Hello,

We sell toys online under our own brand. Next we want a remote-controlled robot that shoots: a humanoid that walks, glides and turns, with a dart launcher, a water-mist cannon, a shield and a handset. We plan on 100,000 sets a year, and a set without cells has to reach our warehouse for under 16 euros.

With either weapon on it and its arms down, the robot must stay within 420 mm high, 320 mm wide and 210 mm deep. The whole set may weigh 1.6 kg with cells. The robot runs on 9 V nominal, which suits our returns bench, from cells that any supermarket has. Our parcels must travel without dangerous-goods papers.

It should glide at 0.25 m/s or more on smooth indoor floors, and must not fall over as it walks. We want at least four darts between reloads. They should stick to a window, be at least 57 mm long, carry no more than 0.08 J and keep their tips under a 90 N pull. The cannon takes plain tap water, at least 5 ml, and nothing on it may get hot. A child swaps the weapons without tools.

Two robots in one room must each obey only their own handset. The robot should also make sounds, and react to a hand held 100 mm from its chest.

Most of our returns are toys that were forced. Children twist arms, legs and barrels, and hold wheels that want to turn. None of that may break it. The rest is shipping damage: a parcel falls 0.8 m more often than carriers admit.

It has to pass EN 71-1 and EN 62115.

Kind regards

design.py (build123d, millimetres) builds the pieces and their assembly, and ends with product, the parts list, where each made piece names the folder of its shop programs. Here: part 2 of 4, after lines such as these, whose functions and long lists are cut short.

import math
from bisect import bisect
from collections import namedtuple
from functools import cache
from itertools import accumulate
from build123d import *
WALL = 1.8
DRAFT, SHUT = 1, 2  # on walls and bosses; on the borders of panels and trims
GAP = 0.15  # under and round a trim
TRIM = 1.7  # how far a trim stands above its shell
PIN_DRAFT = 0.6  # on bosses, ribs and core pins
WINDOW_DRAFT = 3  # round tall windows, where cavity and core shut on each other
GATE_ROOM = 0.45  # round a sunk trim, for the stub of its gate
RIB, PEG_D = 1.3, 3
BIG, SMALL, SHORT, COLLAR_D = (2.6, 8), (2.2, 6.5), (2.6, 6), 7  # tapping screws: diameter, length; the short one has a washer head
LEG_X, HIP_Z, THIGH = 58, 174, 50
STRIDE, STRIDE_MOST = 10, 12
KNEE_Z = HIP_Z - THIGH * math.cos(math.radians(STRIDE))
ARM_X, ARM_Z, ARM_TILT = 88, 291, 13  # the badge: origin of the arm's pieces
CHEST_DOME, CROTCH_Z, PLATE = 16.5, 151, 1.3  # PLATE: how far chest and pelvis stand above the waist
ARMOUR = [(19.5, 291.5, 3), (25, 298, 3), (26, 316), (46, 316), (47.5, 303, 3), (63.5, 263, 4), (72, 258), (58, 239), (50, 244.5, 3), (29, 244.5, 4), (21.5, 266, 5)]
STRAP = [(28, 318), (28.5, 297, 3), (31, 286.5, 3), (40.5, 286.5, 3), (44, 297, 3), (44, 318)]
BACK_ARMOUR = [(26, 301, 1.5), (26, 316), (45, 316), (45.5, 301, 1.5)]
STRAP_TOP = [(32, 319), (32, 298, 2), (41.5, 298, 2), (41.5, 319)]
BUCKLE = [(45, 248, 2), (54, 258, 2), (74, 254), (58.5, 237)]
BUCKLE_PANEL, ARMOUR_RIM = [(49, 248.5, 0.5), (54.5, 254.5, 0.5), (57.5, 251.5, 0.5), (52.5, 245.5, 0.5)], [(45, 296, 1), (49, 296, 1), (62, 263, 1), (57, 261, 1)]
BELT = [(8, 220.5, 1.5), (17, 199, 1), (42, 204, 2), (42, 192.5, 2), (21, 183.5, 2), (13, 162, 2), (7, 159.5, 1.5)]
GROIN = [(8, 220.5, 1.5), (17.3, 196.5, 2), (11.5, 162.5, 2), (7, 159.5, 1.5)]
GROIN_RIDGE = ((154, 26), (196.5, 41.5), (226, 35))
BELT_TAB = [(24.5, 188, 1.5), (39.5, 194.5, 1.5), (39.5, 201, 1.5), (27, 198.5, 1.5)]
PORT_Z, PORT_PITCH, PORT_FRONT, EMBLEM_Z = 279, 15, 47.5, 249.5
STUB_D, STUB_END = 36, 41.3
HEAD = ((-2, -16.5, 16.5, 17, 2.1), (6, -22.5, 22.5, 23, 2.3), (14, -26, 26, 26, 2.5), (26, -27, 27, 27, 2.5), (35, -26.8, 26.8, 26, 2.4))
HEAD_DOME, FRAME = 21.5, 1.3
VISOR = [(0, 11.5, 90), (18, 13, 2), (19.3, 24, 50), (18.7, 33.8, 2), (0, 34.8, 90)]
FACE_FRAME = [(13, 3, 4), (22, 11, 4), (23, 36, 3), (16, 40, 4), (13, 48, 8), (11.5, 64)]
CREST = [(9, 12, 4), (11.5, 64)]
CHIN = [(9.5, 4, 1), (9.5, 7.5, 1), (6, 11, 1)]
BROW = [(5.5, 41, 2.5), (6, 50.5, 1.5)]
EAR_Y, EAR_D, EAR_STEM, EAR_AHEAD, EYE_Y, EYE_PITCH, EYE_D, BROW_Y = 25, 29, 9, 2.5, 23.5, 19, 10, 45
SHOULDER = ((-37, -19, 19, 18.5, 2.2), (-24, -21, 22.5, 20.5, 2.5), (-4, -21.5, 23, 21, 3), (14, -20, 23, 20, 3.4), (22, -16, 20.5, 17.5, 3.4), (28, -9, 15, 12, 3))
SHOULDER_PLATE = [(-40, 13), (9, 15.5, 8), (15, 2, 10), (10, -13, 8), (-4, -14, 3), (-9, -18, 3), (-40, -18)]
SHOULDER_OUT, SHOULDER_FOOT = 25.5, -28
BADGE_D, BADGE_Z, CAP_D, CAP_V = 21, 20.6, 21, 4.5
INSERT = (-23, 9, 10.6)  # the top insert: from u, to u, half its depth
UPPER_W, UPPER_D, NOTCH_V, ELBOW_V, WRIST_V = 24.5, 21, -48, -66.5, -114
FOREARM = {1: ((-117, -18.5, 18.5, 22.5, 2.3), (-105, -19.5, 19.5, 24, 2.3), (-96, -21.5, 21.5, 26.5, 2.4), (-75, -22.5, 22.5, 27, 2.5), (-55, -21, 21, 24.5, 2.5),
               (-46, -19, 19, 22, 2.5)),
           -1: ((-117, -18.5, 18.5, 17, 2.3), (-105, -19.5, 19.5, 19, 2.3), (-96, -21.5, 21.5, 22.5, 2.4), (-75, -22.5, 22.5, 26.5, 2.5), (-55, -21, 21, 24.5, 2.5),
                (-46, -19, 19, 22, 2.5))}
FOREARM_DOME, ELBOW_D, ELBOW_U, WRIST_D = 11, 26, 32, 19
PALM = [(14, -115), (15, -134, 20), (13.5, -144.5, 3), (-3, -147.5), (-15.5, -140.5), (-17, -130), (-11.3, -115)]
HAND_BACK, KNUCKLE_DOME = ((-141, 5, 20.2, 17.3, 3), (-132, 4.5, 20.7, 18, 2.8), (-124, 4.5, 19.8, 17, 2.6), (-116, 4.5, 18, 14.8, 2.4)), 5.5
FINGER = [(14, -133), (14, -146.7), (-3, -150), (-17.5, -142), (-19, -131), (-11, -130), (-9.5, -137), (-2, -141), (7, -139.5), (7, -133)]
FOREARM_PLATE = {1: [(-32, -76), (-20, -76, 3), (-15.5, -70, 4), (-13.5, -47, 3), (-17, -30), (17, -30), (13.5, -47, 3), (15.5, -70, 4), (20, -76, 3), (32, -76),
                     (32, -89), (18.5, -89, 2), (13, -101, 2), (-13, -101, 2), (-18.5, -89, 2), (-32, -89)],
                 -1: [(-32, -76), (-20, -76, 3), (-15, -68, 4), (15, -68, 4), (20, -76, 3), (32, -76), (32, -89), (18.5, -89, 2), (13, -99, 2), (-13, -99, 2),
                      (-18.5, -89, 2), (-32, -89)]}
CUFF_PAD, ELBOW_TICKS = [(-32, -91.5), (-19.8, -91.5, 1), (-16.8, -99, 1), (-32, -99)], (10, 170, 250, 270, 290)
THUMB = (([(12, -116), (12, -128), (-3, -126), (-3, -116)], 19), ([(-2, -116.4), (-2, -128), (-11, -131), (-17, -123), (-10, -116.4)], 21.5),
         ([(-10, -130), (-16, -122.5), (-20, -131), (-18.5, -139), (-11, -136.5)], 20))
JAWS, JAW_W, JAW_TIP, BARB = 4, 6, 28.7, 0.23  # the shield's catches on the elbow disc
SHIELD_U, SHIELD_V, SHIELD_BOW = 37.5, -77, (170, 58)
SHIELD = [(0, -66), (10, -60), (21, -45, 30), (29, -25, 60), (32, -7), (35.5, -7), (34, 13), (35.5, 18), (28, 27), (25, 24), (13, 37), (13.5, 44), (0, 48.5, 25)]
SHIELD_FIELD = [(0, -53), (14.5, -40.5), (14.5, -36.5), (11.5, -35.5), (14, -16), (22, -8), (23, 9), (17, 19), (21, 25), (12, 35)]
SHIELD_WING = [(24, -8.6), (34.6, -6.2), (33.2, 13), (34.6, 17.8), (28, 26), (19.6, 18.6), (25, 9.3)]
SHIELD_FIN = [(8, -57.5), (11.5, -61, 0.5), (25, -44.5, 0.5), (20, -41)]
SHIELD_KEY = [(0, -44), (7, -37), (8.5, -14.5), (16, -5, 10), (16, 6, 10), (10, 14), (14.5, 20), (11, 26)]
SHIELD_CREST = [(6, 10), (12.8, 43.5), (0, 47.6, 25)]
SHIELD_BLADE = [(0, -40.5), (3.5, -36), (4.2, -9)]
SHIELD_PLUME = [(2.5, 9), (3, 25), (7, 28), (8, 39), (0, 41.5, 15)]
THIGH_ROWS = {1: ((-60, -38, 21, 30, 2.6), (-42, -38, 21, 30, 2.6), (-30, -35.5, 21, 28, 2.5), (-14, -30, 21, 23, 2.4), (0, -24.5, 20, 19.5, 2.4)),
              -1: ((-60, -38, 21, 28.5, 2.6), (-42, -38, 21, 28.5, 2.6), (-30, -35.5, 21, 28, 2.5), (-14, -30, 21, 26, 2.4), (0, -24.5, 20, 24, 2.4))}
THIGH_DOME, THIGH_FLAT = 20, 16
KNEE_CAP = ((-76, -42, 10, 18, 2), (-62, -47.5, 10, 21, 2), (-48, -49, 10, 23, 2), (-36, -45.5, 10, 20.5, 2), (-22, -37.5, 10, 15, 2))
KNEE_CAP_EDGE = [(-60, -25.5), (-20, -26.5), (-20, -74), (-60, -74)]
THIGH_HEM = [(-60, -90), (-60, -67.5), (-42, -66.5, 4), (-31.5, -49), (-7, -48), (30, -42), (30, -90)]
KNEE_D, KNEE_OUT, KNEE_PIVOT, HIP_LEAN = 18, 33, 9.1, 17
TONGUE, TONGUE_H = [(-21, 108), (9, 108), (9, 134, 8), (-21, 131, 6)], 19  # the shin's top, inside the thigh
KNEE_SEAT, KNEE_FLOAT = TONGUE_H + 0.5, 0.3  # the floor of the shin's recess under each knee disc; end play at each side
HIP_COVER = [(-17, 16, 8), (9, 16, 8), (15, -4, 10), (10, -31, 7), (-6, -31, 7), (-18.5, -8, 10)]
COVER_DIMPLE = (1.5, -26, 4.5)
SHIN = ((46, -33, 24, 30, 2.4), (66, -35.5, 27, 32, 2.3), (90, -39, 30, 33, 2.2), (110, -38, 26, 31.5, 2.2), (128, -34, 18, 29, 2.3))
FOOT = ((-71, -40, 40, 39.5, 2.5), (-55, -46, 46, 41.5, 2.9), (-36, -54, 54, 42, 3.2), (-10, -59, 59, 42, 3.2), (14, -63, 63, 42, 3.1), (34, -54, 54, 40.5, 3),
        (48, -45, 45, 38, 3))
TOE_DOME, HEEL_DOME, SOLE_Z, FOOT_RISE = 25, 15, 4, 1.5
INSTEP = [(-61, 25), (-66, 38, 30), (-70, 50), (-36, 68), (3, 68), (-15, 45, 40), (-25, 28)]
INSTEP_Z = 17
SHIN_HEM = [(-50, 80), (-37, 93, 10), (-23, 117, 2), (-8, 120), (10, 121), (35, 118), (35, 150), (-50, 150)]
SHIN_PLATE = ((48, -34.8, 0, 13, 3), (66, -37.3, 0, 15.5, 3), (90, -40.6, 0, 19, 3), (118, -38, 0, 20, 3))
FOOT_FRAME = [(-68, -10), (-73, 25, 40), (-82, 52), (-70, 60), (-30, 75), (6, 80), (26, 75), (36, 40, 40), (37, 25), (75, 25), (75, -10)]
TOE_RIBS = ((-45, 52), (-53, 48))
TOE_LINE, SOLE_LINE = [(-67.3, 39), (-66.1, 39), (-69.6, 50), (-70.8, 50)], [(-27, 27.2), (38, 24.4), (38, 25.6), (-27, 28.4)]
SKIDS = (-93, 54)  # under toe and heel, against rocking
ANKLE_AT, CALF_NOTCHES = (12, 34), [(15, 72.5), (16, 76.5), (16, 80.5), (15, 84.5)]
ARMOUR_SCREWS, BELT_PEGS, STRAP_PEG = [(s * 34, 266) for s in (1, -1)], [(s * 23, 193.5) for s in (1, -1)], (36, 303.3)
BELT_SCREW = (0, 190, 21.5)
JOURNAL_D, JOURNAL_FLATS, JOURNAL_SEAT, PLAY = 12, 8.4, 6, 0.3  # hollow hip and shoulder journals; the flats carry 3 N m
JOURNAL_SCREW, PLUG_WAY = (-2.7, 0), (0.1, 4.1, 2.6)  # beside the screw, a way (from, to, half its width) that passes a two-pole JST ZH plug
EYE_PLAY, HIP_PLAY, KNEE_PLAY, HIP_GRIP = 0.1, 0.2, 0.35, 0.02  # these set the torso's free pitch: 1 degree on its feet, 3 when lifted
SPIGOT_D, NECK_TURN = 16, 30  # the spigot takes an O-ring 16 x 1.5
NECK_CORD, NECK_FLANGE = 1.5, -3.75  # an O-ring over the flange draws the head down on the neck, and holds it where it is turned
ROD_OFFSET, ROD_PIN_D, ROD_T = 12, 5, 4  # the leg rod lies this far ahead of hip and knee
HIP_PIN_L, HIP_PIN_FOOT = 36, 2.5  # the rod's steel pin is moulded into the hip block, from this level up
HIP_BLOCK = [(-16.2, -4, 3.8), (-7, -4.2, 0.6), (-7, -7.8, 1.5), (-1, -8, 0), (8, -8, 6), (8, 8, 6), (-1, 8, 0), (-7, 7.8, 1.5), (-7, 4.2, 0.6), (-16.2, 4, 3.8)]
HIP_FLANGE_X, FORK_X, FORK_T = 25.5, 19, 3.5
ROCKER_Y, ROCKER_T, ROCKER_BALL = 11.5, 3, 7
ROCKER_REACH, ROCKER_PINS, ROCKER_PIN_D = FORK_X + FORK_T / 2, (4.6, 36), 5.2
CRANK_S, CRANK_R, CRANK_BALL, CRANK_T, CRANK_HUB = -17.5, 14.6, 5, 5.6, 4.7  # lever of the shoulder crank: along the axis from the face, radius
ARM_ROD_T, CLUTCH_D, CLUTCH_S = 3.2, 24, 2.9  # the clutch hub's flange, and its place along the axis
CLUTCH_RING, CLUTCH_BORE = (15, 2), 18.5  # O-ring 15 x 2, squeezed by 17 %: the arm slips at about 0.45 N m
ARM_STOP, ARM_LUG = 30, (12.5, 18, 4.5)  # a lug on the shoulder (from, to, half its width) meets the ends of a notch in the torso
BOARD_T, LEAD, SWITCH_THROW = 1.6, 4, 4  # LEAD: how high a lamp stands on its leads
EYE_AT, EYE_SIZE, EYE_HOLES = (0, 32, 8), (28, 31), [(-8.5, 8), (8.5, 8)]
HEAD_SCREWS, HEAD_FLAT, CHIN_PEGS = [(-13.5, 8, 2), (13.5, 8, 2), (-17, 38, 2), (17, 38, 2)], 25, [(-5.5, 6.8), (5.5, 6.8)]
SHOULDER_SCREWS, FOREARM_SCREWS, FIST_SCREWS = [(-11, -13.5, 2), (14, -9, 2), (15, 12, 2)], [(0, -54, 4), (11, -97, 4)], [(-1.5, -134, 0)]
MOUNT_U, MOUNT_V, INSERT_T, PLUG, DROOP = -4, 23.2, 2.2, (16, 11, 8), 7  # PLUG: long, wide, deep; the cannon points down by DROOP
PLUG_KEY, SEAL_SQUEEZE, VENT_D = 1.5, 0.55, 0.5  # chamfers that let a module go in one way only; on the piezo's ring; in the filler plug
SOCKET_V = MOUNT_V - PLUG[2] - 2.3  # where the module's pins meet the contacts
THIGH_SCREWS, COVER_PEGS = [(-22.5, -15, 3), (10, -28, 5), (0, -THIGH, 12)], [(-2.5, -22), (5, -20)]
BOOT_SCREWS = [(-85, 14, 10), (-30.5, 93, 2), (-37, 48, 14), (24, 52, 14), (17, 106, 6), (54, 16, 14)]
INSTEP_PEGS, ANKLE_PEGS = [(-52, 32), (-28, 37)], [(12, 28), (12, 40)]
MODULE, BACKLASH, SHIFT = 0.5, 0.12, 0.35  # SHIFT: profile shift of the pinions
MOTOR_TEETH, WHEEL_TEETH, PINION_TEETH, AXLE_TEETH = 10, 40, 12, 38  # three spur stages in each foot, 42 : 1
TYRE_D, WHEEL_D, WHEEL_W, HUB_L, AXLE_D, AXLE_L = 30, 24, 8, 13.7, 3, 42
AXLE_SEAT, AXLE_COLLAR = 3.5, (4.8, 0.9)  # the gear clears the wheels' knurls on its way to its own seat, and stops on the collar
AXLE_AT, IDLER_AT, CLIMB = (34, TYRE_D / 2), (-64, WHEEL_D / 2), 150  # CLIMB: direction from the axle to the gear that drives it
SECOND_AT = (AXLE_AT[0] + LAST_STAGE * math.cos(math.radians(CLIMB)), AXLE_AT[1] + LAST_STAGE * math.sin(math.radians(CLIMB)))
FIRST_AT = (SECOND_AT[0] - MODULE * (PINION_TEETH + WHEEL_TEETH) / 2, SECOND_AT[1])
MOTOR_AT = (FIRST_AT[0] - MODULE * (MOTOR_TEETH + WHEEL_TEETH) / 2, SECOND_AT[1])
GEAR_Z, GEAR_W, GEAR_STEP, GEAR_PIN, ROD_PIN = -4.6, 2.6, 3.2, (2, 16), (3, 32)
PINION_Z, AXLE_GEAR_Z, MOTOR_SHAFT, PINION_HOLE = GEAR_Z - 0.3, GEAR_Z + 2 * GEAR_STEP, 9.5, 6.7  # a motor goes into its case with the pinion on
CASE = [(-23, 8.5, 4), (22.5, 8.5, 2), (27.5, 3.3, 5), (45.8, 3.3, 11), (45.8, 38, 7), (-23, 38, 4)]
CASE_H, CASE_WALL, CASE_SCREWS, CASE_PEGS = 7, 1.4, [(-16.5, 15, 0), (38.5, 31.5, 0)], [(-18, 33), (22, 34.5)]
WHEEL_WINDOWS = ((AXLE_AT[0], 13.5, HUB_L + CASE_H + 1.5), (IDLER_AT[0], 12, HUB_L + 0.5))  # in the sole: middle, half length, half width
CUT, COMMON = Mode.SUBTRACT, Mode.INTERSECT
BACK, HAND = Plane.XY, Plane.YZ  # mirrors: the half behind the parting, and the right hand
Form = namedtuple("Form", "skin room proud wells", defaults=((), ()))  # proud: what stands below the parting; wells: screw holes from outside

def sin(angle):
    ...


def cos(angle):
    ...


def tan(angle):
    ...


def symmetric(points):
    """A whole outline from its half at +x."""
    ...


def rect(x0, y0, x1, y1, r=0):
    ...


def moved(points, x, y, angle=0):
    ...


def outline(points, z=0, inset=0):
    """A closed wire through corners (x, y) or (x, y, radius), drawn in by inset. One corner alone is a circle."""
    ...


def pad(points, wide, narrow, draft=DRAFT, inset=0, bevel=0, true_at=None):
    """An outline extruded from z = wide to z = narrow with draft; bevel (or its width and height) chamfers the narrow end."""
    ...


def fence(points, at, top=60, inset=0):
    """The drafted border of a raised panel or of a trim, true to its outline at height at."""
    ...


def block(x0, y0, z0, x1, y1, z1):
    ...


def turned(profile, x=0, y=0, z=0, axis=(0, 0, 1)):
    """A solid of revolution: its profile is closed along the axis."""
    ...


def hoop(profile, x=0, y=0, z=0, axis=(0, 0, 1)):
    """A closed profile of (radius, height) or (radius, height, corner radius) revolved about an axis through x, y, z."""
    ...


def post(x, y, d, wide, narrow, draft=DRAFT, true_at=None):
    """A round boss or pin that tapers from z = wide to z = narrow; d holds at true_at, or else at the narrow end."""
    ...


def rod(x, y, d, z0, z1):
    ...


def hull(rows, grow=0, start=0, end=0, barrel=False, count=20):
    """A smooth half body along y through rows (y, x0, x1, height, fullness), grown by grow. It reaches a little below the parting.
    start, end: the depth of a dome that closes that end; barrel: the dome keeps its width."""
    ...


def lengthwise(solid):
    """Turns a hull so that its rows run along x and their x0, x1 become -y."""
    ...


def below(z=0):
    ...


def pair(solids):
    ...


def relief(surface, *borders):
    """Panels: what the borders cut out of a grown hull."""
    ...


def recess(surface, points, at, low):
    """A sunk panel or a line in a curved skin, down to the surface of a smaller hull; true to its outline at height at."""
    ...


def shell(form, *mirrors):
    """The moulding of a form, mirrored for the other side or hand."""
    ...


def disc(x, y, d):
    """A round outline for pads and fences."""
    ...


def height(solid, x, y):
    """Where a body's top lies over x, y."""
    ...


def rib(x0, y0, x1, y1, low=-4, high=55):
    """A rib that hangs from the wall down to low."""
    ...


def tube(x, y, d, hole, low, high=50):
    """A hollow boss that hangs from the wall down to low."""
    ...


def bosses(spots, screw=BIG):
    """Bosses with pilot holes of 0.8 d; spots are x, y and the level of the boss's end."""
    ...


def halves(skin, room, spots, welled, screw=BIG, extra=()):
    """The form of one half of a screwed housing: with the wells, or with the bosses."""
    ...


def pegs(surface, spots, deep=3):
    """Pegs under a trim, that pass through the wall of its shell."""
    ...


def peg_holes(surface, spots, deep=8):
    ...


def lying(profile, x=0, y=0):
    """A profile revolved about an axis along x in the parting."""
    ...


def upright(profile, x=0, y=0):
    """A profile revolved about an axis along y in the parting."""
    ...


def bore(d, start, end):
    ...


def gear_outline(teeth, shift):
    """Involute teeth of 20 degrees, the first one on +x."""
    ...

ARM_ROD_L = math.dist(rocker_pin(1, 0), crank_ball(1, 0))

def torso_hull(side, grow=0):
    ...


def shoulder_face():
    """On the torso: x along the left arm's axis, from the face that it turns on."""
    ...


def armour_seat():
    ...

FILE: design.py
@cache
def armour_form():
    top = PLATE + TRIM
    with BuildPart() as skin:
        add(relief(torso_hull(1, top), fence(symmetric(ARMOUR), 25)))
        add(pair(relief(torso_hull(1, top + 1.1), fence(STRAP, 25))))
        add(pair(relief(torso_hull(1, top + 2.1), fence(STRAP_TOP, 20), fence(BUCKLE, 20), fence(disc(36, 292, 8), 35))))
        add(pair(relief(torso_hull(1, top + 0.7), fence(ARMOUR_RIM, 20))))
        add(pair(recess(torso_hull(1, top + 1.4), BUCKLE_PANEL, 22, 12)), mode=CUT)
        add(pad(rect(-23.5, PORT_Z - 7.5, 23.5, PORT_Z + 7.5, 7.2), 36, PORT_FRONT - 2.3, bevel=0.6, true_at=44))
        add([turned([(d / 2 + 0.2, 38), (d / 2, z - 0.7), (d / 2 - 0.7, z)], x, PORT_Z)
             for x, d, z in ((0, 18, PORT_FRONT - 0.6), (PORT_PITCH, 11, PORT_FRONT - 1.4), (-PORT_PITCH, 11, PORT_FRONT - 1.4))])
        add(pair([shoulder_face() * pad(rect(-2.2, -26, 40, 50), 60, -5, true_at=0)]), mode=CUT)
    with BuildPart() as room:
        add(torso_hull(1, PLATE + GAP))
        add([pad(rect(-21.5, PORT_Z - 5.5, 21.5, PORT_Z + 5.5, 5.2), 30, PORT_FRONT - 4.3), post(0, PORT_Z, 14.2, 30, PORT_FRONT - 2.5)])
        add(bosses([(x, y, armour_seat()) for x, y in ARMOUR_SCREWS]), mode=CUT)
        add([post(k * PORT_PITCH, PORT_Z, 7.4, 35, 52, true_at=46) for k in (-1, 0, 1)])
    return Form(skin.part, room.part)


def make_chest_armour():
    return shell(armour_form())


@cache
def strap_form():
    with BuildPart() as skin:
        add(relief(torso_hull(-1, PLATE + TRIM + 1.2), fence(BACK_ARMOUR, 10)))
    with BuildPart() as room:
        add(torso_hull(-1, PLATE + GAP))
        add(pegs(torso_hull(-1, PLATE), [STRAP_PEG]), mode=CUT)
    return Form(skin.part, room.part)


def make_left_back_strap():
    return shell(strap_form(), BACK)


def make_right_back_strap():
    return shell(strap_form(), BACK, HAND)


def groin_roof(drop=0):
    profile = [(5.2, 0), (5.6, -1.5), (26, -16.5), (26, -45)]
    return Solid.make_loft([Plane.XZ.offset(-y) * outline([(x, top - drop + z) for x, z in symmetric(profile)]) for y, top in GROIN_RIDGE], ruled=True)


@cache
def belt_form():
    with BuildPart() as skin:
        add(relief(torso_hull(1, PLATE + TRIM), fence(symmetric(BELT), 25)))
        add(relief(groin_roof(), fence(symmetric(GROIN), 25, inset=0.3)))
        add(pair(relief(torso_hull(1, PLATE + TRIM + 0.9), fence(BELT_TAB, 20))))
        add(pair(relief(torso_hull(1, PLATE + TRIM + 1.7), fence(disc(30.5, 194.7, 6.5), 25))))
    with BuildPart() as room:
        add(torso_hull(1, PLATE + GAP))
        add(relief(groin_roof(2.2), fence(symmetric(GROIN), 25, inset=1.9)))
        add(below(11.5))
        add([*bosses([BELT_SCREW]), *pegs(torso_hull(1, PLATE), BELT_PEGS)], mode=CUT)
    return Form(skin.part, room.part)


def make_belt_plate():
    return shell(belt_form())


def head_hull(side, grow=0):
    return hull(tuple((t, a, b, h - 4 * (side < 0), n) for t, a, b, h, n in HEAD), grow, 0, HEAD_DOME)


def head_flats(inset=0):
    """What is cut off the head's hull: underneath, and under the ears."""
    return [pad(rect(-30, -10, 30, 0.2 + inset), 40, -5, true_at=0), *pair([pad(rect(HEAD_FLAT - inset, 0, 40, 50), 40, -5, true_at=0)])]


@cache
def head_form(side):
    rim = SPIGOT_D / 2 + 2.2
    with BuildPart() as skin:
        add(head_hull(side))
        add(relief(head_hull(side, FRAME), fence(symmetric(FACE_FRAME), 18).cut(pad(symmetric(VISOR), 40, 0, SHUT, true_at=23)) if side > 0 else fence(symmetric(CREST),
                18)))
        add(head_flats(), mode=CUT)
        add(upright([(0, NECK_FLANGE - 2), (rim, NECK_FLANGE - 1.8), (rim, NECK_FLANGE), (SPIGOT_D / 2, NECK_FLANGE), (SPIGOT_D / 2, -0.37), (rim, -0.4), (rim, 1.5)]))
        if side > 0:
            add(pad(rect(-3.5, NECK_FLANGE - 1.75, 3.5, NECK_FLANGE - 0.25), 0, 13.5, true_at=13.5))
    with BuildPart() as room:
        add(head_hull(side, -WALL))
        add(head_flats(WALL), mode=CUT)
        add([upright(bore(SPIGOT_D - 3.6, -8, 6)), upright(bore(5, 45, 62)), lying(bore(EAR_STEM + 0.15, -30, 30), 0, EAR_Y)])
        if side > 0:
            add(bosses([(x, EYE_AT[1] + y, EYE_AT[2] + BOARD_T) for x, y in EYE_HOLES], SMALL), mode=CUT)
            add([pad(symmetric(VISOR), 8, 35, inset=2.2, true_at=22), post(0, BROW_Y, 4.2, 12, 35, true_at=24), *peg_holes(head_hull(1, FRAME), CHIN_PEGS)])
    return halves(skin.part, room.part, HEAD_SCREWS, side < 0)


def make_head_front():
    return shell(head_form(1))


def make_head_back():
    return shell(head_form(-1), BACK)


@cache
def visor_form():
    return Form(relief(head_hull(1, FRAME + 0.05), fence(symmetric(VISOR), 23, inset=GATE_ROOM))[0], head_hull(1, 0.08))


def make_visor():
    return shell(visor_form())


@cache
def eye_mask_form():
    """Behind the visor: it hides the head's inside, and has a hole for each eye."""
    with BuildPart() as room:
        add([head_hull(1, -WALL - 1.4), *(post(hand * EYE_PITCH / 2, EYE_Y, EYE_D, 10, 35, true_at=23) for hand in (1, -1))])
    return Form(relief(head_hull(1, -WALL - 0.08), fence(symmetric(VISOR), 21, inset=0.8))[0], room.part)


def make_eye_mask():
    return shell(eye_mask_form())


@cache
def chin_form():
    with BuildPart() as skin:
        add(relief(head_hull(1, FRAME + 2.3), fence(symmetric(CHIN), 24)))
        add([pad(rect(x - 1.6, 8, x + 1.6, 9.3, 0.5), 40, height(head_hull(1, FRAME + 1.7), x, 8)) for x in (-2.7, 2.7)], mode=CUT)
    with BuildPart() as room:
        add(head_hull(1, FRAME + GAP))
        add(pegs(head_hull(1, FRAME), CHIN_PEGS), mode=CUT)
    return Form(skin.part, room.part)


def make_chin_insert():
    return shell(chin_form())


@cache
def brow_form():
    with BuildPart() as skin:
        add(relief(head_hull(1, FRAME + 1.7), fence(symmetric(BROW), 24)))
        add(turned([(3.9, 20), (3.7, 27.4), (3.1, 28)], 0, BROW_Y))
    with BuildPart() as room:
        add(head_hull(1, FRAME + GAP))
        add(post(0, BROW_Y, 4, 40, 20.5, PIN_DRAFT, true_at=24), mode=CUT)
        add(post(0, BROW_Y, 2.1, 15, 32, PIN_DRAFT, true_at=24))
    return Form(skin.part, room.part)


def make_brow_insert():
    return shell(brow_form())


def make_ear():
    with BuildPart() as piece:
        add(hoop([(EAR_D / 2 - 1.6, 0), (EAR_D / 2, 0), (EAR_D / 2 - 0.2, 4), (EAR_D / 2 - 1.2, 5), (10.7, 5.2), (10.3, 7.2), (9.3, 8), (0, 8.2), (0, 6.4), (8.6, 6.2),
                  (9, 3.4), (EAR_D / 2 - 1.8, 3.2)]))
        add(tube(EAR_AHEAD, 0, EAR_STEM - 0.05, EAR_STEM - 3, -3, 7))
    return piece.part


# ---------------------------------------------------------------- arm
def arm_face():
    """In the arm's frame: x along its axis, from the face that it turns on."""
    return (Pos(ARM_X, ARM_Z) * Rot(0, 0, ARM_TILT)).inverse() * shoulder_face()


def shoulder_hull(grow=0):
    return lengthwise(hull(tuple((t, -b, -a, h, n) for t, a, b, h, n in SHOULDER), grow, count=14))


def shoulder_ends(inset=0):
    """What is cut off the shoulder's hull: at the face that it turns on, and under the cap."""
    return [arm_face() * pad(rect(-30, -40, 0.6 + inset, 40), 40, -5, true_at=0), pad(rect(SHOULDER_OUT - inset, -40, 50, 40), 40, -5, true_at=0)]


def stop_lug():
    """Its flank lies flat on the end of the torso's notch when the arm is at its stop."""
    inner, outer, half = ARM_LUG
    flank = Plane.YZ * pad([(inner - 2, half + 2 * tan(ARM_STOP)), (outer + 2, half - (outer + 2 - inner) * tan(ARM_STOP)), (outer + 2, 9), (inner - 2, 9)], -4, 4, 0)
    return pad(rect(-2, inner, 1.5, outer), -1, half + 1, true_at=half).cut(flank)


@cache
def shoulder_form(side):
    half = UPPER_W / 2
    with BuildPart() as skin:
        add(shoulder_hull())
        add(pad(rect(-17, SHOULDER_FOOT, 16.5, -5, 2), -2, 16, bevel=3, true_at=0))
        add(relief(shoulder_hull(1), fence(SHOULDER_PLATE, 20)))
        add(shoulder_ends(), mode=CUT)
        add(arm_face() * stop_lug())
        if side > 0:
            add(post(0, 0, BADGE_D + 2 * GATE_ROOM, 30, BADGE_Z), mode=CUT)
    with BuildPart() as room:
        add(shoulder_hull(-WALL))
        add(pad(rect(-17, SHOULDER_FOOT, 16.5, -5, 2), -2, 16 - WALL, inset=WALL, bevel=1.5, true_at=0))
        add([*shoulder_ends(WALL), rib(INSERT[0] - 2, MOUNT_V - INSERT_T - WALL, INSERT[1] + 2, 40)], mode=CUT)
        # ribs: over the upper arm's flange, and the seat of the clutch ring
        add([rib(-15.5, SHOULDER_FOOT + WALL + 2.3, 15, SHOULDER_FOOT + WALL + 2.3 + RIB), arm_face() * rib(CLUTCH_S + 3.2, -11.5, CLUTCH_S + 6.3, 11.5)], mode=CUT)
        add(rib(MOUNT_U - PLUG[1] / 2, SOCKET_V - 8.4, MOUNT_U + PLUG[1] / 2, SOCKET_V - 7.1), mode=CUT)
        if side > 0:
            add(post(0, 0, BADGE_D + 4, 30, BADGE_Z - WALL), mode=CUT)
            add(post(0, 0, PEG_D + 0.1, 15, 25, PIN_DRAFT, true_at=BADGE_Z))
        seat = [(CLUTCH_BORE / 2, CLUTCH_S), (CLUTCH_BORE / 2, CLUTCH_S + 5.3), (JOURNAL_D / 2 + 1.8, CLUTCH_S + 5.35), (JOURNAL_D / 2 + 1.8, CLUTCH_S + 8)]
        add([arm_face() * lying([*bore(JOURNAL_D + 2 * PLAY, -3, CLUTCH_S), *seat]), lying(bore(EAR_STEM + 0.15, 20, 30), 0, CAP_V)])
        add([pad(rect(-half - 0.15, SHOULDER_FOOT - 3, half + 0.15, SHOULDER_FOOT + 8), -3, UPPER_D / 2 + 0.15, true_at=0),
             pad(rect(MOUNT_U - PLUG[1] / 2 - 1.7, 12, MOUNT_U + PLUG[1] / 2 + 1.7, 30), -3, PLUG[0] / 2 + 1.7, true_at=0)])
        add(pad(rect(INSERT[0] - 0.2, MOUNT_V - INSERT_T, INSERT[1] + 0.2, 40), -3, INSERT[2] + 0.2, true_at=INSERT[2]))
    return halves(skin.part, room.part, SHOULDER_SCREWS, side < 0)


def make_left_shoulder_front():
    return shell(shoulder_form(1))


def make_left_shoulder_back():
    return shell(shoulder_form(-1), BACK)


def make_right_shoulder_front():
    return shell(shoulder_form(1), HAND)


def make_right_shoulder_back():
    return shell(shoulder_form(-1), BACK, HAND)


def make_shoulder_cap():
    with BuildPart() as piece:
        add(hoop([(CAP_D / 2 - 1.6, 0), (CAP_D / 2, 0), (CAP_D / 2 - 0.1, 4.4), (CAP_D / 2 - 1.2, 5.5), (0, 5.8), (0, 4), (CAP_D / 2 - 1.7, 3.8)]))
        add([pad(rect(-6.5, -2.2, 6.5, 2.2, 2.1), 5, 6.9, bevel=0.4), tube(0, 0, EAR_STEM - 0.05, EAR_STEM - 3, -3, 4.5)])
        add(pad(rect(-5, -0.7, 5, 0.7, 0.6), 8, 6.1), mode=CUT)
    return piece.part


def make_shoulder_badge():
    with BuildPart() as piece:
        add(turned([(BADGE_D / 2, 0), (BADGE_D / 2 - 0.05, 1.7), (6, 2.6, 25), (0, 2.9)]))
        add(post(0, 0, PEG_D - 0.1, 1, -3, PIN_DRAFT, true_at=0))
    return piece.part


def top_insert(open_top):
    """The grey plate on a shoulder: z up from its seat, x along the arm's u. On the right one, the stem is the module's socket."""
    long, wide, deep = PLUG
    well = symmetric([(wide / 2, -long / 2), (wide / 2, long / 2 - PLUG_KEY), (wide / 2 - PLUG_KEY, long / 2)])
    with BuildPart() as piece:
        add(pad(rect(INSERT[0] - MOUNT_U, -INSERT[2], INSERT[1] - MOUNT_U, INSERT[2], 1), 0, INSERT_T, bevel=0.5))
        add(pad(well, 0.5, INSERT_T - deep, PIN_DRAFT, -1.5))
        add(pad(well, INSERT_T - deep - 1, 0, PIN_DRAFT, -0.1, true_at=0), mode=CUT)
        if open_top:
            add(pad(well, INSERT_T + 1, 0, PIN_DRAFT, -0.1, true_at=0), mode=CUT)
    return piece.part


def make_shoulder_insert():
    return top_insert(False)


def make_module_socket():
    return top_insert(True)


def plug_way():
    start, end, half = PLUG_WAY
    return rect(start, -half, end, half, 0.8)


def journal(start, end):
    """A hollow journal along z. Its end has two flats, a pilot for the screw and, beside that, the way for a lead with its plug."""
    with BuildPart() as shaft:
        add(post(0, 0, JOURNAL_D, start, end, PIN_DRAFT, true_at=start + 4))
        add([pad(rect(-9, s * JOURNAL_FLATS / 2, 9, s * 9), end + 1, end - JOURNAL_SEAT, PIN_DRAFT) for s in (1, -1)], mode=CUT)
    with BuildPart() as way:
        add(post(0, 0, JOURNAL_D - 3.2, start - 4, end - 8.5, PIN_DRAFT, true_at=start + 4))
        add(pad(plug_way(), start - 4, end + 2, PIN_DRAFT, true_at=end))
    return shaft.part, way.part, post(*JOURNAL_SCREW, 2.1, end + 1, end - 7.2, PIN_DRAFT, true_at=end)


def journal_seat(mouth, way):
    """The keyed pocket for a journal's end, from its mouth along z."""
    floor, half = mouth + way * JOURNAL_SEAT, JOURNAL_FLATS / 2 + 0.08
    return post(0, 0, JOURNAL_D - 0.2, mouth - way, floor, PIN_DRAFT) & pad(rect(-9, -half, 9, half), mouth - way * 2, floor + way, PIN_DRAFT, true_at=floor)


def seat_holes(wide, narrow):
    """Through a seat's floor: the screw, and the way for the plug."""
    return [post(*JOURNAL_SCREW, BIG[0] + 0.2, wide, narrow), pad(plug_way(), wide, narrow, true_at=narrow)]


@cache
def shoulder_crank_form():
    """z along the shoulder's axis, from the middle of the lever, which points to -y."""
    end = CLUTCH_S + JOURNAL_SEAT - CRANK_S
    shaft, way, pilot = journal(0, end)
    with BuildPart() as skin:
        add(shaft)
        add([rod(0, 0, JOURNAL_D + 3.4, -CRANK_T / 2, 0), post(0, 0, JOURNAL_D + 3.4, 0, CRANK_HUB, true_at=0), Rot(0, 0, -90) * lying([(2.5, 6), (1.9, CRANK_R)])])
        with Locations((0, -CRANK_R)):
            Sphere(CRANK_BALL / 2, rotation=(90, 0, 0))
        add(pilot, mode=CUT)
    return skin.part, way


def make_shoulder_crank():
    skin, way = shoulder_crank_form()
    with BuildPart() as piece:
        add(skin)
        add(way, mode=CUT)
    return piece.part


def make_clutch_hub():
    """Keyed on the crank. Its flange keeps the arm on, and its hub carries the O-ring that drives the arm by friction."""
    with BuildPart() as piece:
        add([post(0, 0, CLUTCH_D, 0, 3, true_at=0), post(0, 0, CLUTCH_RING[0] + 0.2, 2, JOURNAL_SEAT + WALL, true_at=4)])
        add([journal_seat(0, 1), *seat_holes(5, 9)], mode=CUT)
    return piece.part


def make_arm_rod():
    with BuildPart() as piece:
        with BuildSketch():
            with Locations((0, 0), (ARM_ROD_L, 0)):
                Circle(4.3)
            with Locations((ARM_ROD_L / 2, 0)):
                Rectangle(ARM_ROD_L, 5.5)
            Circle(ROCKER_PIN_D / 2 + 0.12, mode=CUT)
            with Locations((ARM_ROD_L, 0)):
                Circle(CRANK_BALL / 2 + 0.12, mode=CUT)
        extrude(amount=ARM_ROD_T)
    return piece.part


@cache
def upper_arm_form():
    half, (_, cross, _) = UPPER_W / 2, FOREARM_SCREWS[0]
    with BuildPart() as skin:
        add(pad(rect(-half, cross - 8, half, SHOULDER_FOOT + 7), -1, UPPER_D / 2, bevel=1.2, true_at=0))
        add(pad(rect(-half + 4, NOTCH_V, half - 4, SHOULDER_FOOT - 0.5), 5, UPPER_D / 2 + 0.8, bevel=0.6))
        add(pad(rect(-half - 1.8, SHOULDER_FOOT + WALL + 0.3, half + 1.8, SHOULDER_FOOT + WALL + 2.1), -1, UPPER_D / 2 + 2, PIN_DRAFT, true_at=0))
        add(elbow_block(0))
    with BuildPart() as room:
        add(pad(rect(-half, cross - 8, half, SHOULDER_FOOT + 12), -2, UPPER_D / 2 - 1.6, inset=1.6, true_at=0))
        add([elbow_block(1.6), lying(bore(8.9, -20, 20), 0, cross)])
    return Form(skin.part, room.part)


def elbow_block(inset):
    """The upper arm's foot, which fills the notch of the forearm."""
    half = UPPER_W / 2 + 0.6
    slope = Plane.YZ * pad([(NOTCH_V + 1, 21.5), (NOTCH_V + 12, 10.5), (NOTCH_V + 12, 25)], -15, 15, 0, -inset)
    return pad(rect(-half, NOTCH_V + 0.2, half, NOTCH_V + 9.5), -1.5, 19.5 - inset, inset=inset, true_at=0).cut(slope)


def make_upper_arm_half():
    return shell(upper_arm_form())


def round_elbow(profile, half, v):
    """Pieces of a ring round the elbow disc, one for each jaw of the shield."""
    return [Pos(0, v) * Rot(0, 0, 360 * (k + 0.5) / JAWS) * (hoop(profile) & rib(5, -half, 20, half, JAW_TIP - 1, 45)) for k in range(JAWS)]


def jaw_notches():
    """Shallow enough to be stripped from the mould."""
    r = ELBOW_D / 2
    return round_elbow([(r + 0.5, JAW_TIP - 0.1), (r - BARB, JAW_TIP + 0.4), (r - BARB, JAW_TIP + 1), (r + 0.5, JAW_TIP + 2.4)], JAW_W / 2 + 0.15, ELBOW_V)

def forearm_hull(side, grow=0):
    return hull(FOREARM[side], grow, 0, FOREARM_DOME, True)


@cache
def forearm_form(side):
    with BuildPart() as skin:
        add(forearm_hull(side))
        add(relief(forearm_hull(side, 1.1), fence(FOREARM_PLATE[side], 15), fence(CUFF_PAD, 10), fence(rect(-30, WRIST_V - 4, 30, WRIST_V + 6), 15)))
        if side > 0:
            add(turned([(ELBOW_D / 2 + 0.15, 18), (ELBOW_D / 2, ELBOW_U - 1), (ELBOW_D / 2 - 1, ELBOW_U), (8.6, ELBOW_U), (8.3, ELBOW_U - 0.8), (7, ELBOW_U - 0.8),
                        (6.7, ELBOW_U)], 0, ELBOW_V))
            add(jaw_notches() + [pad(moved(rect(8, -0.4, 14, 0.4), 0, ELBOW_V, angle), ELBOW_U + 1, ELBOW_U - 0.4, 5) for angle in ELBOW_TICKS], mode=CUT)
        add(pad(rect(-40, -130, 40, WRIST_V), 40, -5, true_at=0), mode=CUT)
    with BuildPart() as room:
        add(forearm_hull(side, -WALL))
        add([pad(rect(-40, -130, 40, WRIST_V + WALL), 40, -5, true_at=0), rib(-25, WRIST_V + WALL + 2.5, 25, WRIST_V + WALL + 2.5 + RIB)], mode=CUT)
        add([pad(rect(-30, NOTCH_V, 30, -25), -3, UPPER_W / 2 + 0.8, true_at=0), upright(bore(WRIST_D + 0.3, WRIST_V - 3, WRIST_V + 8))])
        if side > 0:
            add(post(0, ELBOW_V, ELBOW_D - 2 * WALL, 15, ELBOW_U - 2.4))
    return halves(skin.part, room.part, FOREARM_SCREWS, side < 0)


def make_left_forearm_outer():
    return shell(forearm_form(1))


def make_left_forearm_inner():
    return shell(forearm_form(-1), BACK)


def make_right_forearm_outer():
    return shell(forearm_form(1), BACK)


def make_right_forearm_inner():
    return shell(forearm_form(-1))


def fingers(low, high, inset, bevel=1.1):
    """Four joints of a curled finger, as bevelled pads."""
    return [pad([FINGER[k], FINGER[k + 1], FINGER[-2 - k], FINGER[-1 - k]], low, high, inset=inset, bevel=bevel) for k in range(4)]


@cache
def fist_form(side):
    flange, wall = WRIST_V + WALL + 0.35, 1.5
    with BuildPart() as skin:
        add(pad(PALM, -1, 10, bevel=0.6))
        add(hull(HAND_BACK, 0, KNUCKLE_DOME, barrel=True, count=14))
        add(fingers(-1, 8.3, -0.9))
        add(fingers(7, 16.5, -0.2))
        add([pad(joint, -1.2, high if side > 0 else high - 5.5, bevel=1.2) for joint, high in THUMB])
        add(upright(bore(38, WRIST_V - 6, WRIST_V), 2.5) & pad(rect(-30, WRIST_V - 4.3, 30, WRIST_V - 0.3), -1.5, 25, true_at=0))
        add([upright(bore(WRIST_D, WRIST_V - 2, flange + 1)), pad(rect(-11.5, flange, 11.5, flange + 1.9), -1, 11.5, PIN_DRAFT, true_at=0)])
    with BuildPart() as room:
        add(pad(PALM, -2, 10 - WALL, inset=wall))
        add(hull(HAND_BACK, -WALL, KNUCKLE_DOME, barrel=True, count=14).cut(pad(rect(0, WRIST_V - 4.6, 30, WRIST_V), 30, -5, true_at=0)))
        add([*fingers(-2, 14.7, wall, 0), pad(rect(5, -144.8, 11, -141.2), -2, 12.5)])
        add([pad(joint, -2, (high if side > 0 else high - 5.5) - WALL, inset=wall) for joint, high in THUMB])
        add(upright(bore(WRIST_D - 3.4, WRIST_V - 7, WRIST_V + 8)))
    return halves(skin.part, room.part, FIST_SCREWS, side < 0, SMALL)


def make_left_fist_front():
    return shell(fist_form(1))


def make_left_fist_back():
    return shell(fist_form(-1), BACK)


def make_right_fist_front():
    return shell(fist_form(1), HAND)


def make_right_fist_back():
    return shell(fist_form(-1), BACK, HAND)


def shield_dome(grow=0):
    along, across = SHIELD_BOW
    arcs = []
    for v in (-72, -36, 0, 36, 72):
        top, r = SHIELD_U + grow - v * v / (2 * along), across + grow
        arc = Edge.make_three_point_arc((-r * sin(55), v, top - r + r * cos(55)), (0, v, top), (r * sin(55), v, top - r + r * cos(55)))
        foot = [arc @ 1, Vector(r * sin(55), v, -15), Vector(-r * sin(55), v, -15), arc @ 0]
        arcs.append(Wire([arc, *(Edge.make_line(p, q) for p, q in zip(foot, foot[1:]))]))
    return Solid.make_loft(arcs)


def shield_jaws():
    """Springy jaws, whose barbs lie in the notches of the elbow disc. The shield pulls off with about 20 N."""
    r, tip = ELBOW_D / 2, JAW_TIP
    return round_elbow([(r + 0.3, tip), (r + 1.15, tip), (r + 1.3, 44), (r - 0.1, 44), (r + 0.01, tip + 1.45), (r - BARB, tip + 1), (r - BARB, tip + 0.6)], JAW_W / 2,
                       ELBOW_V - SHIELD_V)


@cache
def shield_form():
    border = lambda points: pad(points, 8, 50, SHUT, true_at=32)
    with BuildPart() as skin:
        add(relief(shield_dome(), border(symmetric(SHIELD))))
        add(pair(relief(shield_dome(-0.4), border(SHIELD_FIN))))
        add(relief(shield_dome(0.8), border(symmetric(SHIELD_FIELD)), *pair([border(SHIELD_WING)])))
        add(relief(shield_dome(1.5), border(symmetric(SHIELD_KEY))))
        add(relief(shield_dome(1.9), border(symmetric(SHIELD_CREST))))
        add(relief(shield_dome(2.15), border(disc(0, 0, 29))))
        add(relief(shield_dome(2.4), border(symmetric(SHIELD_BLADE)), border(symmetric(SHIELD_PLUME))))
        add(turned([(12.5, 30), (12.2, SHIELD_U + 2.8), (9, SHIELD_U + 4, 12), (0, SHIELD_U + 4.6)]))
    with BuildPart() as room:
        add([shield_dome(-1.6), post(0, 0, 20, 25, SHIELD_U + 1.7, 3)])
        add([*shield_jaws(), tube(0, ELBOW_V - SHIELD_V, 10, 7.8, ELBOW_U + 0.05, 45)], mode=CUT)
    return Form(skin.part, room.part)


def make_shield():
    return shell(shield_form())


# ---------------------------------------------------------------- leg
def thigh_hull(side, grow=0):
    return hull(THIGH_ROWS[side], grow, 0, THIGH_DOME)


def knee_cap(inset=0):
    return relief(hull(KNEE_CAP, -inset, count=12), fence(KNEE_CAP_EDGE, 18, inset=inset))


@cache
def thigh_form(side):
    knee = (0, -THIGH)
    flat = lambda inset: pad(symmetric([(0, -STUB_D / 2 - 1.5), (60, -STUB_D / 2 - 1.5 - 60 * tan(STRIDE)), (60, 60)]), 36, THIGH_FLAT - inset, 25, -inset,
                             true_at=THIGH_FLAT)
    with BuildPart() as skin:
        add(thigh_hull(side))
        add(knee_cap())
        add([pad(THIGH_HEM, 45, -5, true_at=15), *([flat(0)] if side < 0 else [])], mode=CUT)
        add(turned([(KNEE_D / 2 + 0.5, -1), (KNEE_D / 2, KNEE_OUT - 1.5), (KNEE_D / 2 - 1.5, KNEE_OUT), (5, KNEE_OUT), (4.6, KNEE_OUT - 0.7)], *knee))
        if side < 0:
            add(journal_seat(THIGH_FLAT, -1), mode=CUT)
    with BuildPart() as room:
        add(thigh_hull(side, -WALL))
        add(knee_cap(WALL))
        add(post(*knee, KNEE_D + 1.4, -3, TONGUE_H + 3))
        add(post(*knee, KNEE_D - 2 * WALL, 10, KNEE_OUT - 2.5))
        # thrust ribs over and under the knee's journal keep the shin in the middle
        add([rib(-RIB / 2, way * (KNEE_PIVOT / 2 - 0.5) - THIGH, RIB / 2, way * (KNEE_D / 2 - 1) - THIGH, face + KNEE_FLOAT, KNEE_OUT)
             for way, face in ((1, TONGUE_H), (-1, KNEE_SEAT))], mode=CUT)
        if side > 0:
            add(tube(*knee, KNEE_PIVOT, 3.2, TONGUE_H - 3.5), mode=CUT)
            add(peg_holes(thigh_hull(1), COVER_PEGS))
        else:
            add([flat(WALL), post(0, 0, JOURNAL_D + 4, 30, THIGH_FLAT - JOURNAL_SEAT - WALL), rib(-ROD_OFFSET - 4.5, -8, -5, 8, THIGH_FLAT - 3.2, 30)], mode=CUT)
            add([*seat_holes(6, THIGH_FLAT - JOURNAL_SEAT + 0.5), stride_slot()])
    return halves(skin.part, room.part, THIGH_SCREWS, side < 0)


def stride_slot():
    """The leg rod's pin passes through it, and its ends stop the stride."""
    with BuildPart() as slot:
        with BuildSketch(Plane.XY.offset(THIGH_FLAT - 4)):
            SlotArc(Edge.make_circle(ROD_OFFSET, start_angle=181 - STRIDE_MOST, end_angle=179 + STRIDE_MOST), ROD_PIN_D + 0.45)
        extrude(amount=5)
    return slot.part


def make_left_thigh_outer():
    return shell(thigh_form(1))


def make_left_thigh_inner():
    return shell(thigh_form(-1), BACK)


def make_right_thigh_outer():
    return shell(thigh_form(1), BACK)


def make_right_thigh_inner():
    return shell(thigh_form(-1))


@cache
def hip_cover_form():
    lean = Pos(-2.5, 0, 19.5) * Rot(-HIP_LEAN, 0, 0)
    with BuildPart() as skin:
        add(relief(thigh_hull(1, TRIM + 0.2), fence(HIP_COVER, 18)))
        add(relief(lean * turned([(18.5, -12), (13.5, 6.5), (12.2, 7.5), (10, 7.5), (9.6, 6.7), (8.6, 6.7), (8.2, 7.7)]), fence(HIP_COVER, 18, inset=0.3)))
        add(recess(thigh_hull(1, TRIM - 0.5), disc(*COVER_DIMPLE), 28, 20), mode=CUT)
    with BuildPart() as room:
        add([thigh_hull(1, GAP), below(11.5)])
        add(relief(lean * turned([(16.6, -12), (11.9, 5.1)]), fence(HIP_COVER, 18, inset=2)))
        add(pegs(thigh_hull(1), COVER_PEGS), mode=CUT)
    return Form(skin.part, room.part)


def make_left_hip_cover():
    return shell(hip_cover_form())


def make_right_hip_cover():
    return shell(hip_cover_form(), BACK)


def make_hip_block():
    """The hip's bearing, moulded round the pin of the leg rod; z is the robot's x from the flange."""
    top = STUB_END + 0.4 - HIP_FLANGE_X
    with BuildPart() as piece:
        add(pad(rect(-10, -11, 10, 11, 3), 0, 2.2, 0))
        add(pad(HIP_BLOCK, 0, top, PIN_DRAFT))
        add([post(0, 0, JOURNAL_D + HIP_PLAY, -1, top + 1, PIN_DRAFT, true_at=-1), Pos(-ROD_OFFSET, 0, HIP_PIN_FOOT) * make_hip_pin()], mode=CUT)
    return piece.part


def make_hip_pin():
    return make_dowel(ROD_PIN_D, HIP_PIN_L)


@cache
def hip_crank_form():
    """z is the robot's x from the fork, which points forward and takes one end of the rocker."""
    shaft, way, pilot = journal(FORK_T, LEG_X - THIGH_FLAT + JOURNAL_SEAT - FORK_X)
    slot = ROCKER_BALL / 2 + 0.12
    with BuildPart() as skin:
        with BuildSketch():
            add(Face(outline([(-14.5, -9.5, 5), (8, -8, 7), (8, 8, 7), (-14.5, 9.5, 5)])))
            add(Face(outline([(-17, slot + 1), (-ROCKER_Y - 1, slot), (-8.4, slot, 1), (-8.4, -slot, 1), (-ROCKER_Y - 1, -slot), (-17, -slot - 1)])), mode=CUT)
        extrude(amount=FORK_T, taper=PIN_DRAFT)
        add([shaft, post(0, 0, JOURNAL_D + 2.6, 1, HIP_FLANGE_X - FORK_X - PLAY)])
        add(pilot, mode=CUT)
    return skin.part, way


def make_hip_crank():
    skin, way = hip_crank_form()
    with BuildPart() as piece:
        add(skin)
        add(way, mode=CUT)
    return piece.part


def make_rocker():
    """A see-saw between the hip cranks; its mast carries the pins of the two arm rods."""
    (across, high), slab = ROCKER_PINS, math.degrees(math.asin(ROCKER_T / ROCKER_BALL))  # each end is a slice of a ball
    with BuildPart() as piece:
        with BuildSketch(Plane.XY.offset(-ROCKER_T / 2)):
            add(Face(outline(symmetric([(4, -8, 8), (ROCKER_REACH - 3, -2.8), (ROCKER_REACH, -2.8), (ROCKER_REACH, 2.8), (ROCKER_REACH - 3, 2.8), (4.5, 8, 3),
                                        (3, high - 8, 5), (across + 4, high - 3.5, 2), (across + 4, high + 4, 3.5)]))))
            Circle(ROCKER_PIN_D / 2 + 0.12, mode=CUT)
        extrude(amount=ROCKER_T)
        add([Pos(s * ROCKER_REACH, 0) * Solid.make_sphere(ROCKER_BALL / 2, angle1=-slab, angle2=slab) for s in (1, -1)])
        add([post(s * across, high, ROCKER_PIN_D, 1, ROCKER_T / 2 + ARM_ROD_T + 0.4, PIN_DRAFT) for s in (1, -1)])
        add([post(s * across, high, 2.1, 9, -2, PIN_DRAFT, true_at=4) for s in (1, -1)], mode=CUT)
    return piece.part


def make_leg_rod():
    with BuildPart() as piece:
        with BuildSketch():
            Circle(4.2)
            with Locations((0, THIGH)):
                Circle(5)
            with Locations((0, THIGH / 2)):
                Rectangle(6.5, THIGH)
            Circle((ROD_PIN[0] + EYE_PLAY) / 2, mode=CUT)
            with Locations((0, THIGH)):
                Circle((ROD_PIN_D + EYE_PLAY) / 2, mode=CUT)
        extrude(amount=ROD_T)
    return piece.part


def shin_hull(grow=0):
    return hull(SHIN, grow, count=12)


def foot_hull(grow=0):
    return lengthwise(hull(tuple((t, a - SOLE_Z, b - SOLE_Z, h, n) for t, a, b, h, n in FOOT), grow, TOE_DOME, HEEL_DOME, count=26))


def calf_bump(grow=0):
    return Pos(0, 0, 15) * lengthwise(hull(((8, -91.6, -65.4, 22.5, 2), (14, -92, -65, 23, 2)), grow, 32, 9.5, count=12))


def sole(inset=0):
    return pad(rect(-130, -90, 90, SOLE_Z + inset), 60, -5, true_at=0)


@cache
def boot_skin():
    with BuildPart() as skin:
        add(foot_hull())
        add(relief(foot_hull(FOOT_RISE), fence(FOOT_FRAME, 25).cut(pad(INSTEP, 60, INSTEP_Z, SHUT, true_at=32))))
        add(relief(foot_hull(FOOT_RISE + 1), *(pad(moved(rect(-1.3, -6, 1.3, 6, 1.2), x, y, 22), -1, 12, SHUT) for x, y in TOE_RIBS)))
        add(recess(foot_hull(FOOT_RISE - 0.6), TOE_LINE, 8, -1) + recess(foot_hull(FOOT_RISE - 0.6), SOLE_LINE, 40, 30), mode=CUT)
        add(shin_hull())
        add(hull(SHIN_PLATE, count=8))
        add(calf_bump())
        add([pad(rect(x, y - 1.1, x + 1.1, y + 1.1), 45, height(calf_bump(), x + 0.5, y) - 0.7) for x, y in CALF_NOTCHES], mode=CUT)
        add([sole(), pad(SHIN_HEM, 45, -5, true_at=15), post(0, KNEE_Z, KNEE_D + 1.4, 45, KNEE_SEAT)], mode=CUT)
        add([pad(TONGUE, -1, TONGUE_H, bevel=2), *(pad(rect(x, 1.5, x + 6, SOLE_Z + 1, 0.8), -1, 4.5) for x in SKIDS)])
        add([pad(rect(x - long - 3, SOLE_Z - 0.3 - wide * tan(WINDOW_DRAFT - DRAFT), x + long + 3, 9), -1, wide + 1.8, WINDOW_DRAFT, true_at=0)
             for x, long, wide in WHEEL_WINDOWS])
    return skin.part


@cache
def boot_room():
    with BuildPart() as room:
        add(foot_hull(-WALL))
        add(shin_hull(-WALL))
        add(hull(SHIN_PLATE, -WALL, count=8))
        add(calf_bump(-WALL))
        add([sole(WALL), pad(SHIN_HEM, 45, -5, inset=-WALL, true_at=15), post(0, KNEE_Z, KNEE_D + 1.4 + 2 * WALL, 45, KNEE_SEAT - WALL)], mode=CUT)
        add(pad(TONGUE, -2, TONGUE_H - WALL, inset=WALL, bevel=1))
        # posts: gearcase, motor's end, idler axle, leg rod's pin
        add([*(tube(x, y, 6.8, 4, CASE_H + 0.1) for x, y in CASE_PEGS), tube(MOTOR_AT[0], MOTOR_AT[1], 9, 6, CASE_H + 27.2),
             tube(*IDLER_AT, 6.4, AXLE_D + 0.35, HUB_L + 0.6), tube(-ROD_OFFSET, KNEE_Z, 7, 3.3, ROD_T / 2 + 0.25)], mode=CUT)
        add([pad(rect(x - long, -5, x + long, 8.5), -3, wide) for x, long, wide in WHEEL_WINDOWS])
        add([pad(rect(-ROD_OFFSET - 6, KNEE_Z + 4, 6.5, KNEE_Z + 20), -3, 8), post(0, KNEE_Z, KNEE_PIVOT + KNEE_PLAY, 10, TONGUE_H + 3, PIN_DRAFT, true_at=TONGUE_H),
             *peg_holes(foot_hull(), INSTEP_PEGS)])
    return room.part


@cache
def boot_form(side):
    return halves(boot_skin(), [boot_room(), *(peg_holes(foot_hull(FOOT_RISE), ANKLE_PEGS) if side > 0 else [])], BOOT_SCREWS, side < 0)


def make_left_boot_outer():
    return shell(boot_form(1))


def make_left_boot_inner():
    return shell(boot_form(-1), BACK)


def make_right_boot_outer():
    return shell(boot_form(1), BACK)


def make_right_boot_inner():
    return shell(boot_form(-1))


@cache
def instep_form(side):
    with BuildPart() as skin:
        add(relief(foot_hull(FOOT_RISE - 0.1), fence(INSTEP, 32, inset=1)))
    with BuildPart() as room:
        add([foot_hull(0.1), shin_hull(0.3), block(-90, 0, -5, 30, 80, INSTEP_Z + 0.2)])
        add(pegs(foot_hull(), INSTEP_PEGS), mode=CUT)
        if side < 0:
            add(post(*BOOT_SCREWS[2][:2], 6.4, 10, 50))
    return Form(skin.part, room.part)


def make_left_instep_outer():
    return shell(instep_form(1))


def make_left_instep_inner():
    return shell(instep_form(-1), BACK)


def make_right_instep_outer():
    return shell(instep_form(1), BACK)


def make_right_instep_inner():
    return shell(instep_form(-1))


@cache
def ankle_disc_form():
    with BuildPart() as room:
        add([foot_hull(FOOT_RISE + GAP), turned([(15.2, 25), (14.3, 44.4), (9.9, 46.2), (9.5, 48.3)], *ANKLE_AT)])
        add([post(x, y, PEG_D - 0.1, 55, height(foot_hull(FOOT_RISE), x, y) - 3.5, PIN_DRAFT, true_at=42) for x, y in ANKLE_PEGS], mode=CUT)
    return Form(turned([(17.6, -1), (16.9, 38), (16, 45.5), (11.6, 47.5), (11.2, 50.5), (10.6, 51), (8.6, 51), (8.3, 50), (6.3, 50), (6, 50.8), (1.2, 50.8), (1, 50.2)],
                       *ANKLE_AT), room.part)


def make_left_ankle_disc():
    return shell(ankle_disc_form())


def make_right_ankle_disc():
    return shell(ankle_disc_form(), BACK)


@cache
def gearcase_form(side):
    """side -1 carries the motor."""
    inner, motor = CASE_H - CASE_WALL, moved(rect(-7.5, -10, 7.5, 10, 3), *MOTOR_AT)
    with BuildPart() as skin:
        add(pad(CASE, -1, CASE_H, true_at=0))
        add([post(x, y, 3.8, CASE_H - 1, CASE_H + 5, PIN_DRAFT, true_at=CASE_H) for x, y in CASE_PEGS] + [post(x, y, 4.4, CASE_H - 1, CASE_H + 2.2)
                for x, y in (FIRST_AT, SECOND_AT)])
        if side < 0:
            add(pad(motor, CASE_H - 1, CASE_H + 14, PIN_DRAFT, -1.8))
            add(pad(motor, CASE_H + 15, CASE_H, PIN_DRAFT, -0.08, true_at=CASE_H), mode=CUT)
    with BuildPart() as room:
        add(pad(CASE, -2, inner, inset=CASE_WALL - 0.2, true_at=0))
        ends = (-GEAR_Z - 2 * GEAR_STEP, -GEAR_Z - 3 * GEAR_STEP) if side > 0 else (GEAR_Z, GEAR_Z + GEAR_STEP)
        add([post(x, y, 4.2, 9, 0.3 - end) for (x, y), end in zip((FIRST_AT, SECOND_AT), ends)], mode=CUT)
        add([post(x, y, 2.08, -3, 8.05, PIN_DRAFT, true_at=8) for x, y in (FIRST_AT, SECOND_AT)] + [rod(*AXLE_AT, AXLE_D + 0.2, 4, 9),
                *([rod(*MOTOR_AT, PINION_HOLE, 4, CASE_H + 0.5)] if side < 0 else [])])
    return halves(skin.part, room.part, CASE_SCREWS, side > 0, SMALL)


def make_gearcase_lid():
    return shell(gearcase_form(1))


def make_gearcase():
    return shell(gearcase_form(-1), BACK)


def make_motor_pinion():
    """Pressed on until the motor's shaft meets the floor of its bore."""
    deep = MOTOR_SHAFT - CASE_H - PINION_Z
    with BuildPart() as piece:
        extrude(gear_outline(MOTOR_TEETH, SHIFT), GEAR_W + 0.6, dir=(0, 0, 1))
        add(post(0, 0, 3.9, GEAR_W, deep + 1, PIN_DRAFT))
        add(turned([(1.25, -0.1), (0.975, 0.4), (0.975, deep)]), mode=CUT)
    return piece.part


def make_cluster_gear():
    with BuildPart() as piece:
        extrude(gear_outline(WHEEL_TEETH, -SHIFT), GEAR_W, dir=(0, 0, 1))
        extrude(gear_outline(PINION_TEETH, SHIFT), 2 * GEAR_STEP, dir=(0, 0, 1))
        add(post(0, 0, 2.1, -1, 9, PIN_DRAFT, true_at=2 * GEAR_STEP), mode=CUT)
    return piece.part


def make_axle_gear():
    hole, recess = AXLE_SEAT / 2 - 0.03, AXLE_COLLAR[0] / 2 + 0.15
    with BuildPart() as piece:
        extrude(gear_outline(AXLE_TEETH, -SHIFT), GEAR_W + 0.4, dir=(0, 0, 1))
        add(turned([(hole, -1), (hole, GEAR_W - 0.3), (hole + 0.2, GEAR_W), (recess, GEAR_W), (recess + 0.1, GEAR_W + 1)]), mode=CUT)
    return piece.part


def make_wheel():
    """Rim, web and a hub that is pressed on the knurled axle. With a tyre it drives; bare, it is an idler."""
    r, hole = WHEEL_D / 2, AXLE_D / 2 - 0.03
    with BuildPart() as piece:
        with BuildSketch(Plane.XZ):
            Polygon((hole + 0.17, 0), (r - 0.08, 0), (r, WHEEL_W), (r - 1.5, WHEEL_W), (r - 1.7, 2), (3.2, 2), (3, HUB_L), (hole + 0.3, HUB_L), (hole, HUB_L - 0.5),
                    (hole, HUB_L - 3.5), (hole + 0.05, HUB_L - 3.7), align=None)
        revolve(axis=Axis.Z)
    return piece.part


def make_tyre():
    with BuildPart() as piece:
        with BuildSketch(Plane.XZ):
            add(Face(outline([(WHEEL_D / 2 - 0.3, 0), (TYRE_D / 2, 0, 1), (TYRE_D / 2, WHEEL_W, 1), (WHEEL_D / 2 - 0.2, WHEEL_W)])))
        revolve(axis=Axis.Z)
    return piece.part


def pin_profile(d, low, high, chamfer_by, steps=()):
    """Radius and height along a headed pin; steps: those of its thicker middle."""
    return [(d / 2 - chamfer_by, low), (d / 2, low + chamfer_by), *steps, (d / 2, high - chamfer_by), (d / 2 - chamfer_by, high)]


def axle_profile(driven):
    (collar, thick), r, stop = AXLE_COLLAR, AXLE_D / 2, AXLE_GEAR_Z + GEAR_W
    seat = [(r, AXLE_GEAR_Z - 0.6), (AXLE_SEAT / 2, AXLE_GEAR_Z), (AXLE_SEAT / 2, stop), (collar / 2, stop), (collar / 2, stop + thick), (r, stop + thick)]
    return pin_profile(AXLE_D, -AXLE_L / 2, AXLE_L / 2, 0.3, seat if driven else ())


def make_axle():
    with BuildPart() as piece:
        add(turned(axle_profile(True)))
    return piece.part


def make_idler_axle():
    """Knurled in the middle only: its ends run in the boot."""
    with BuildPart() as piece:
        add(turned(axle_profile(False)))
    return piece.part
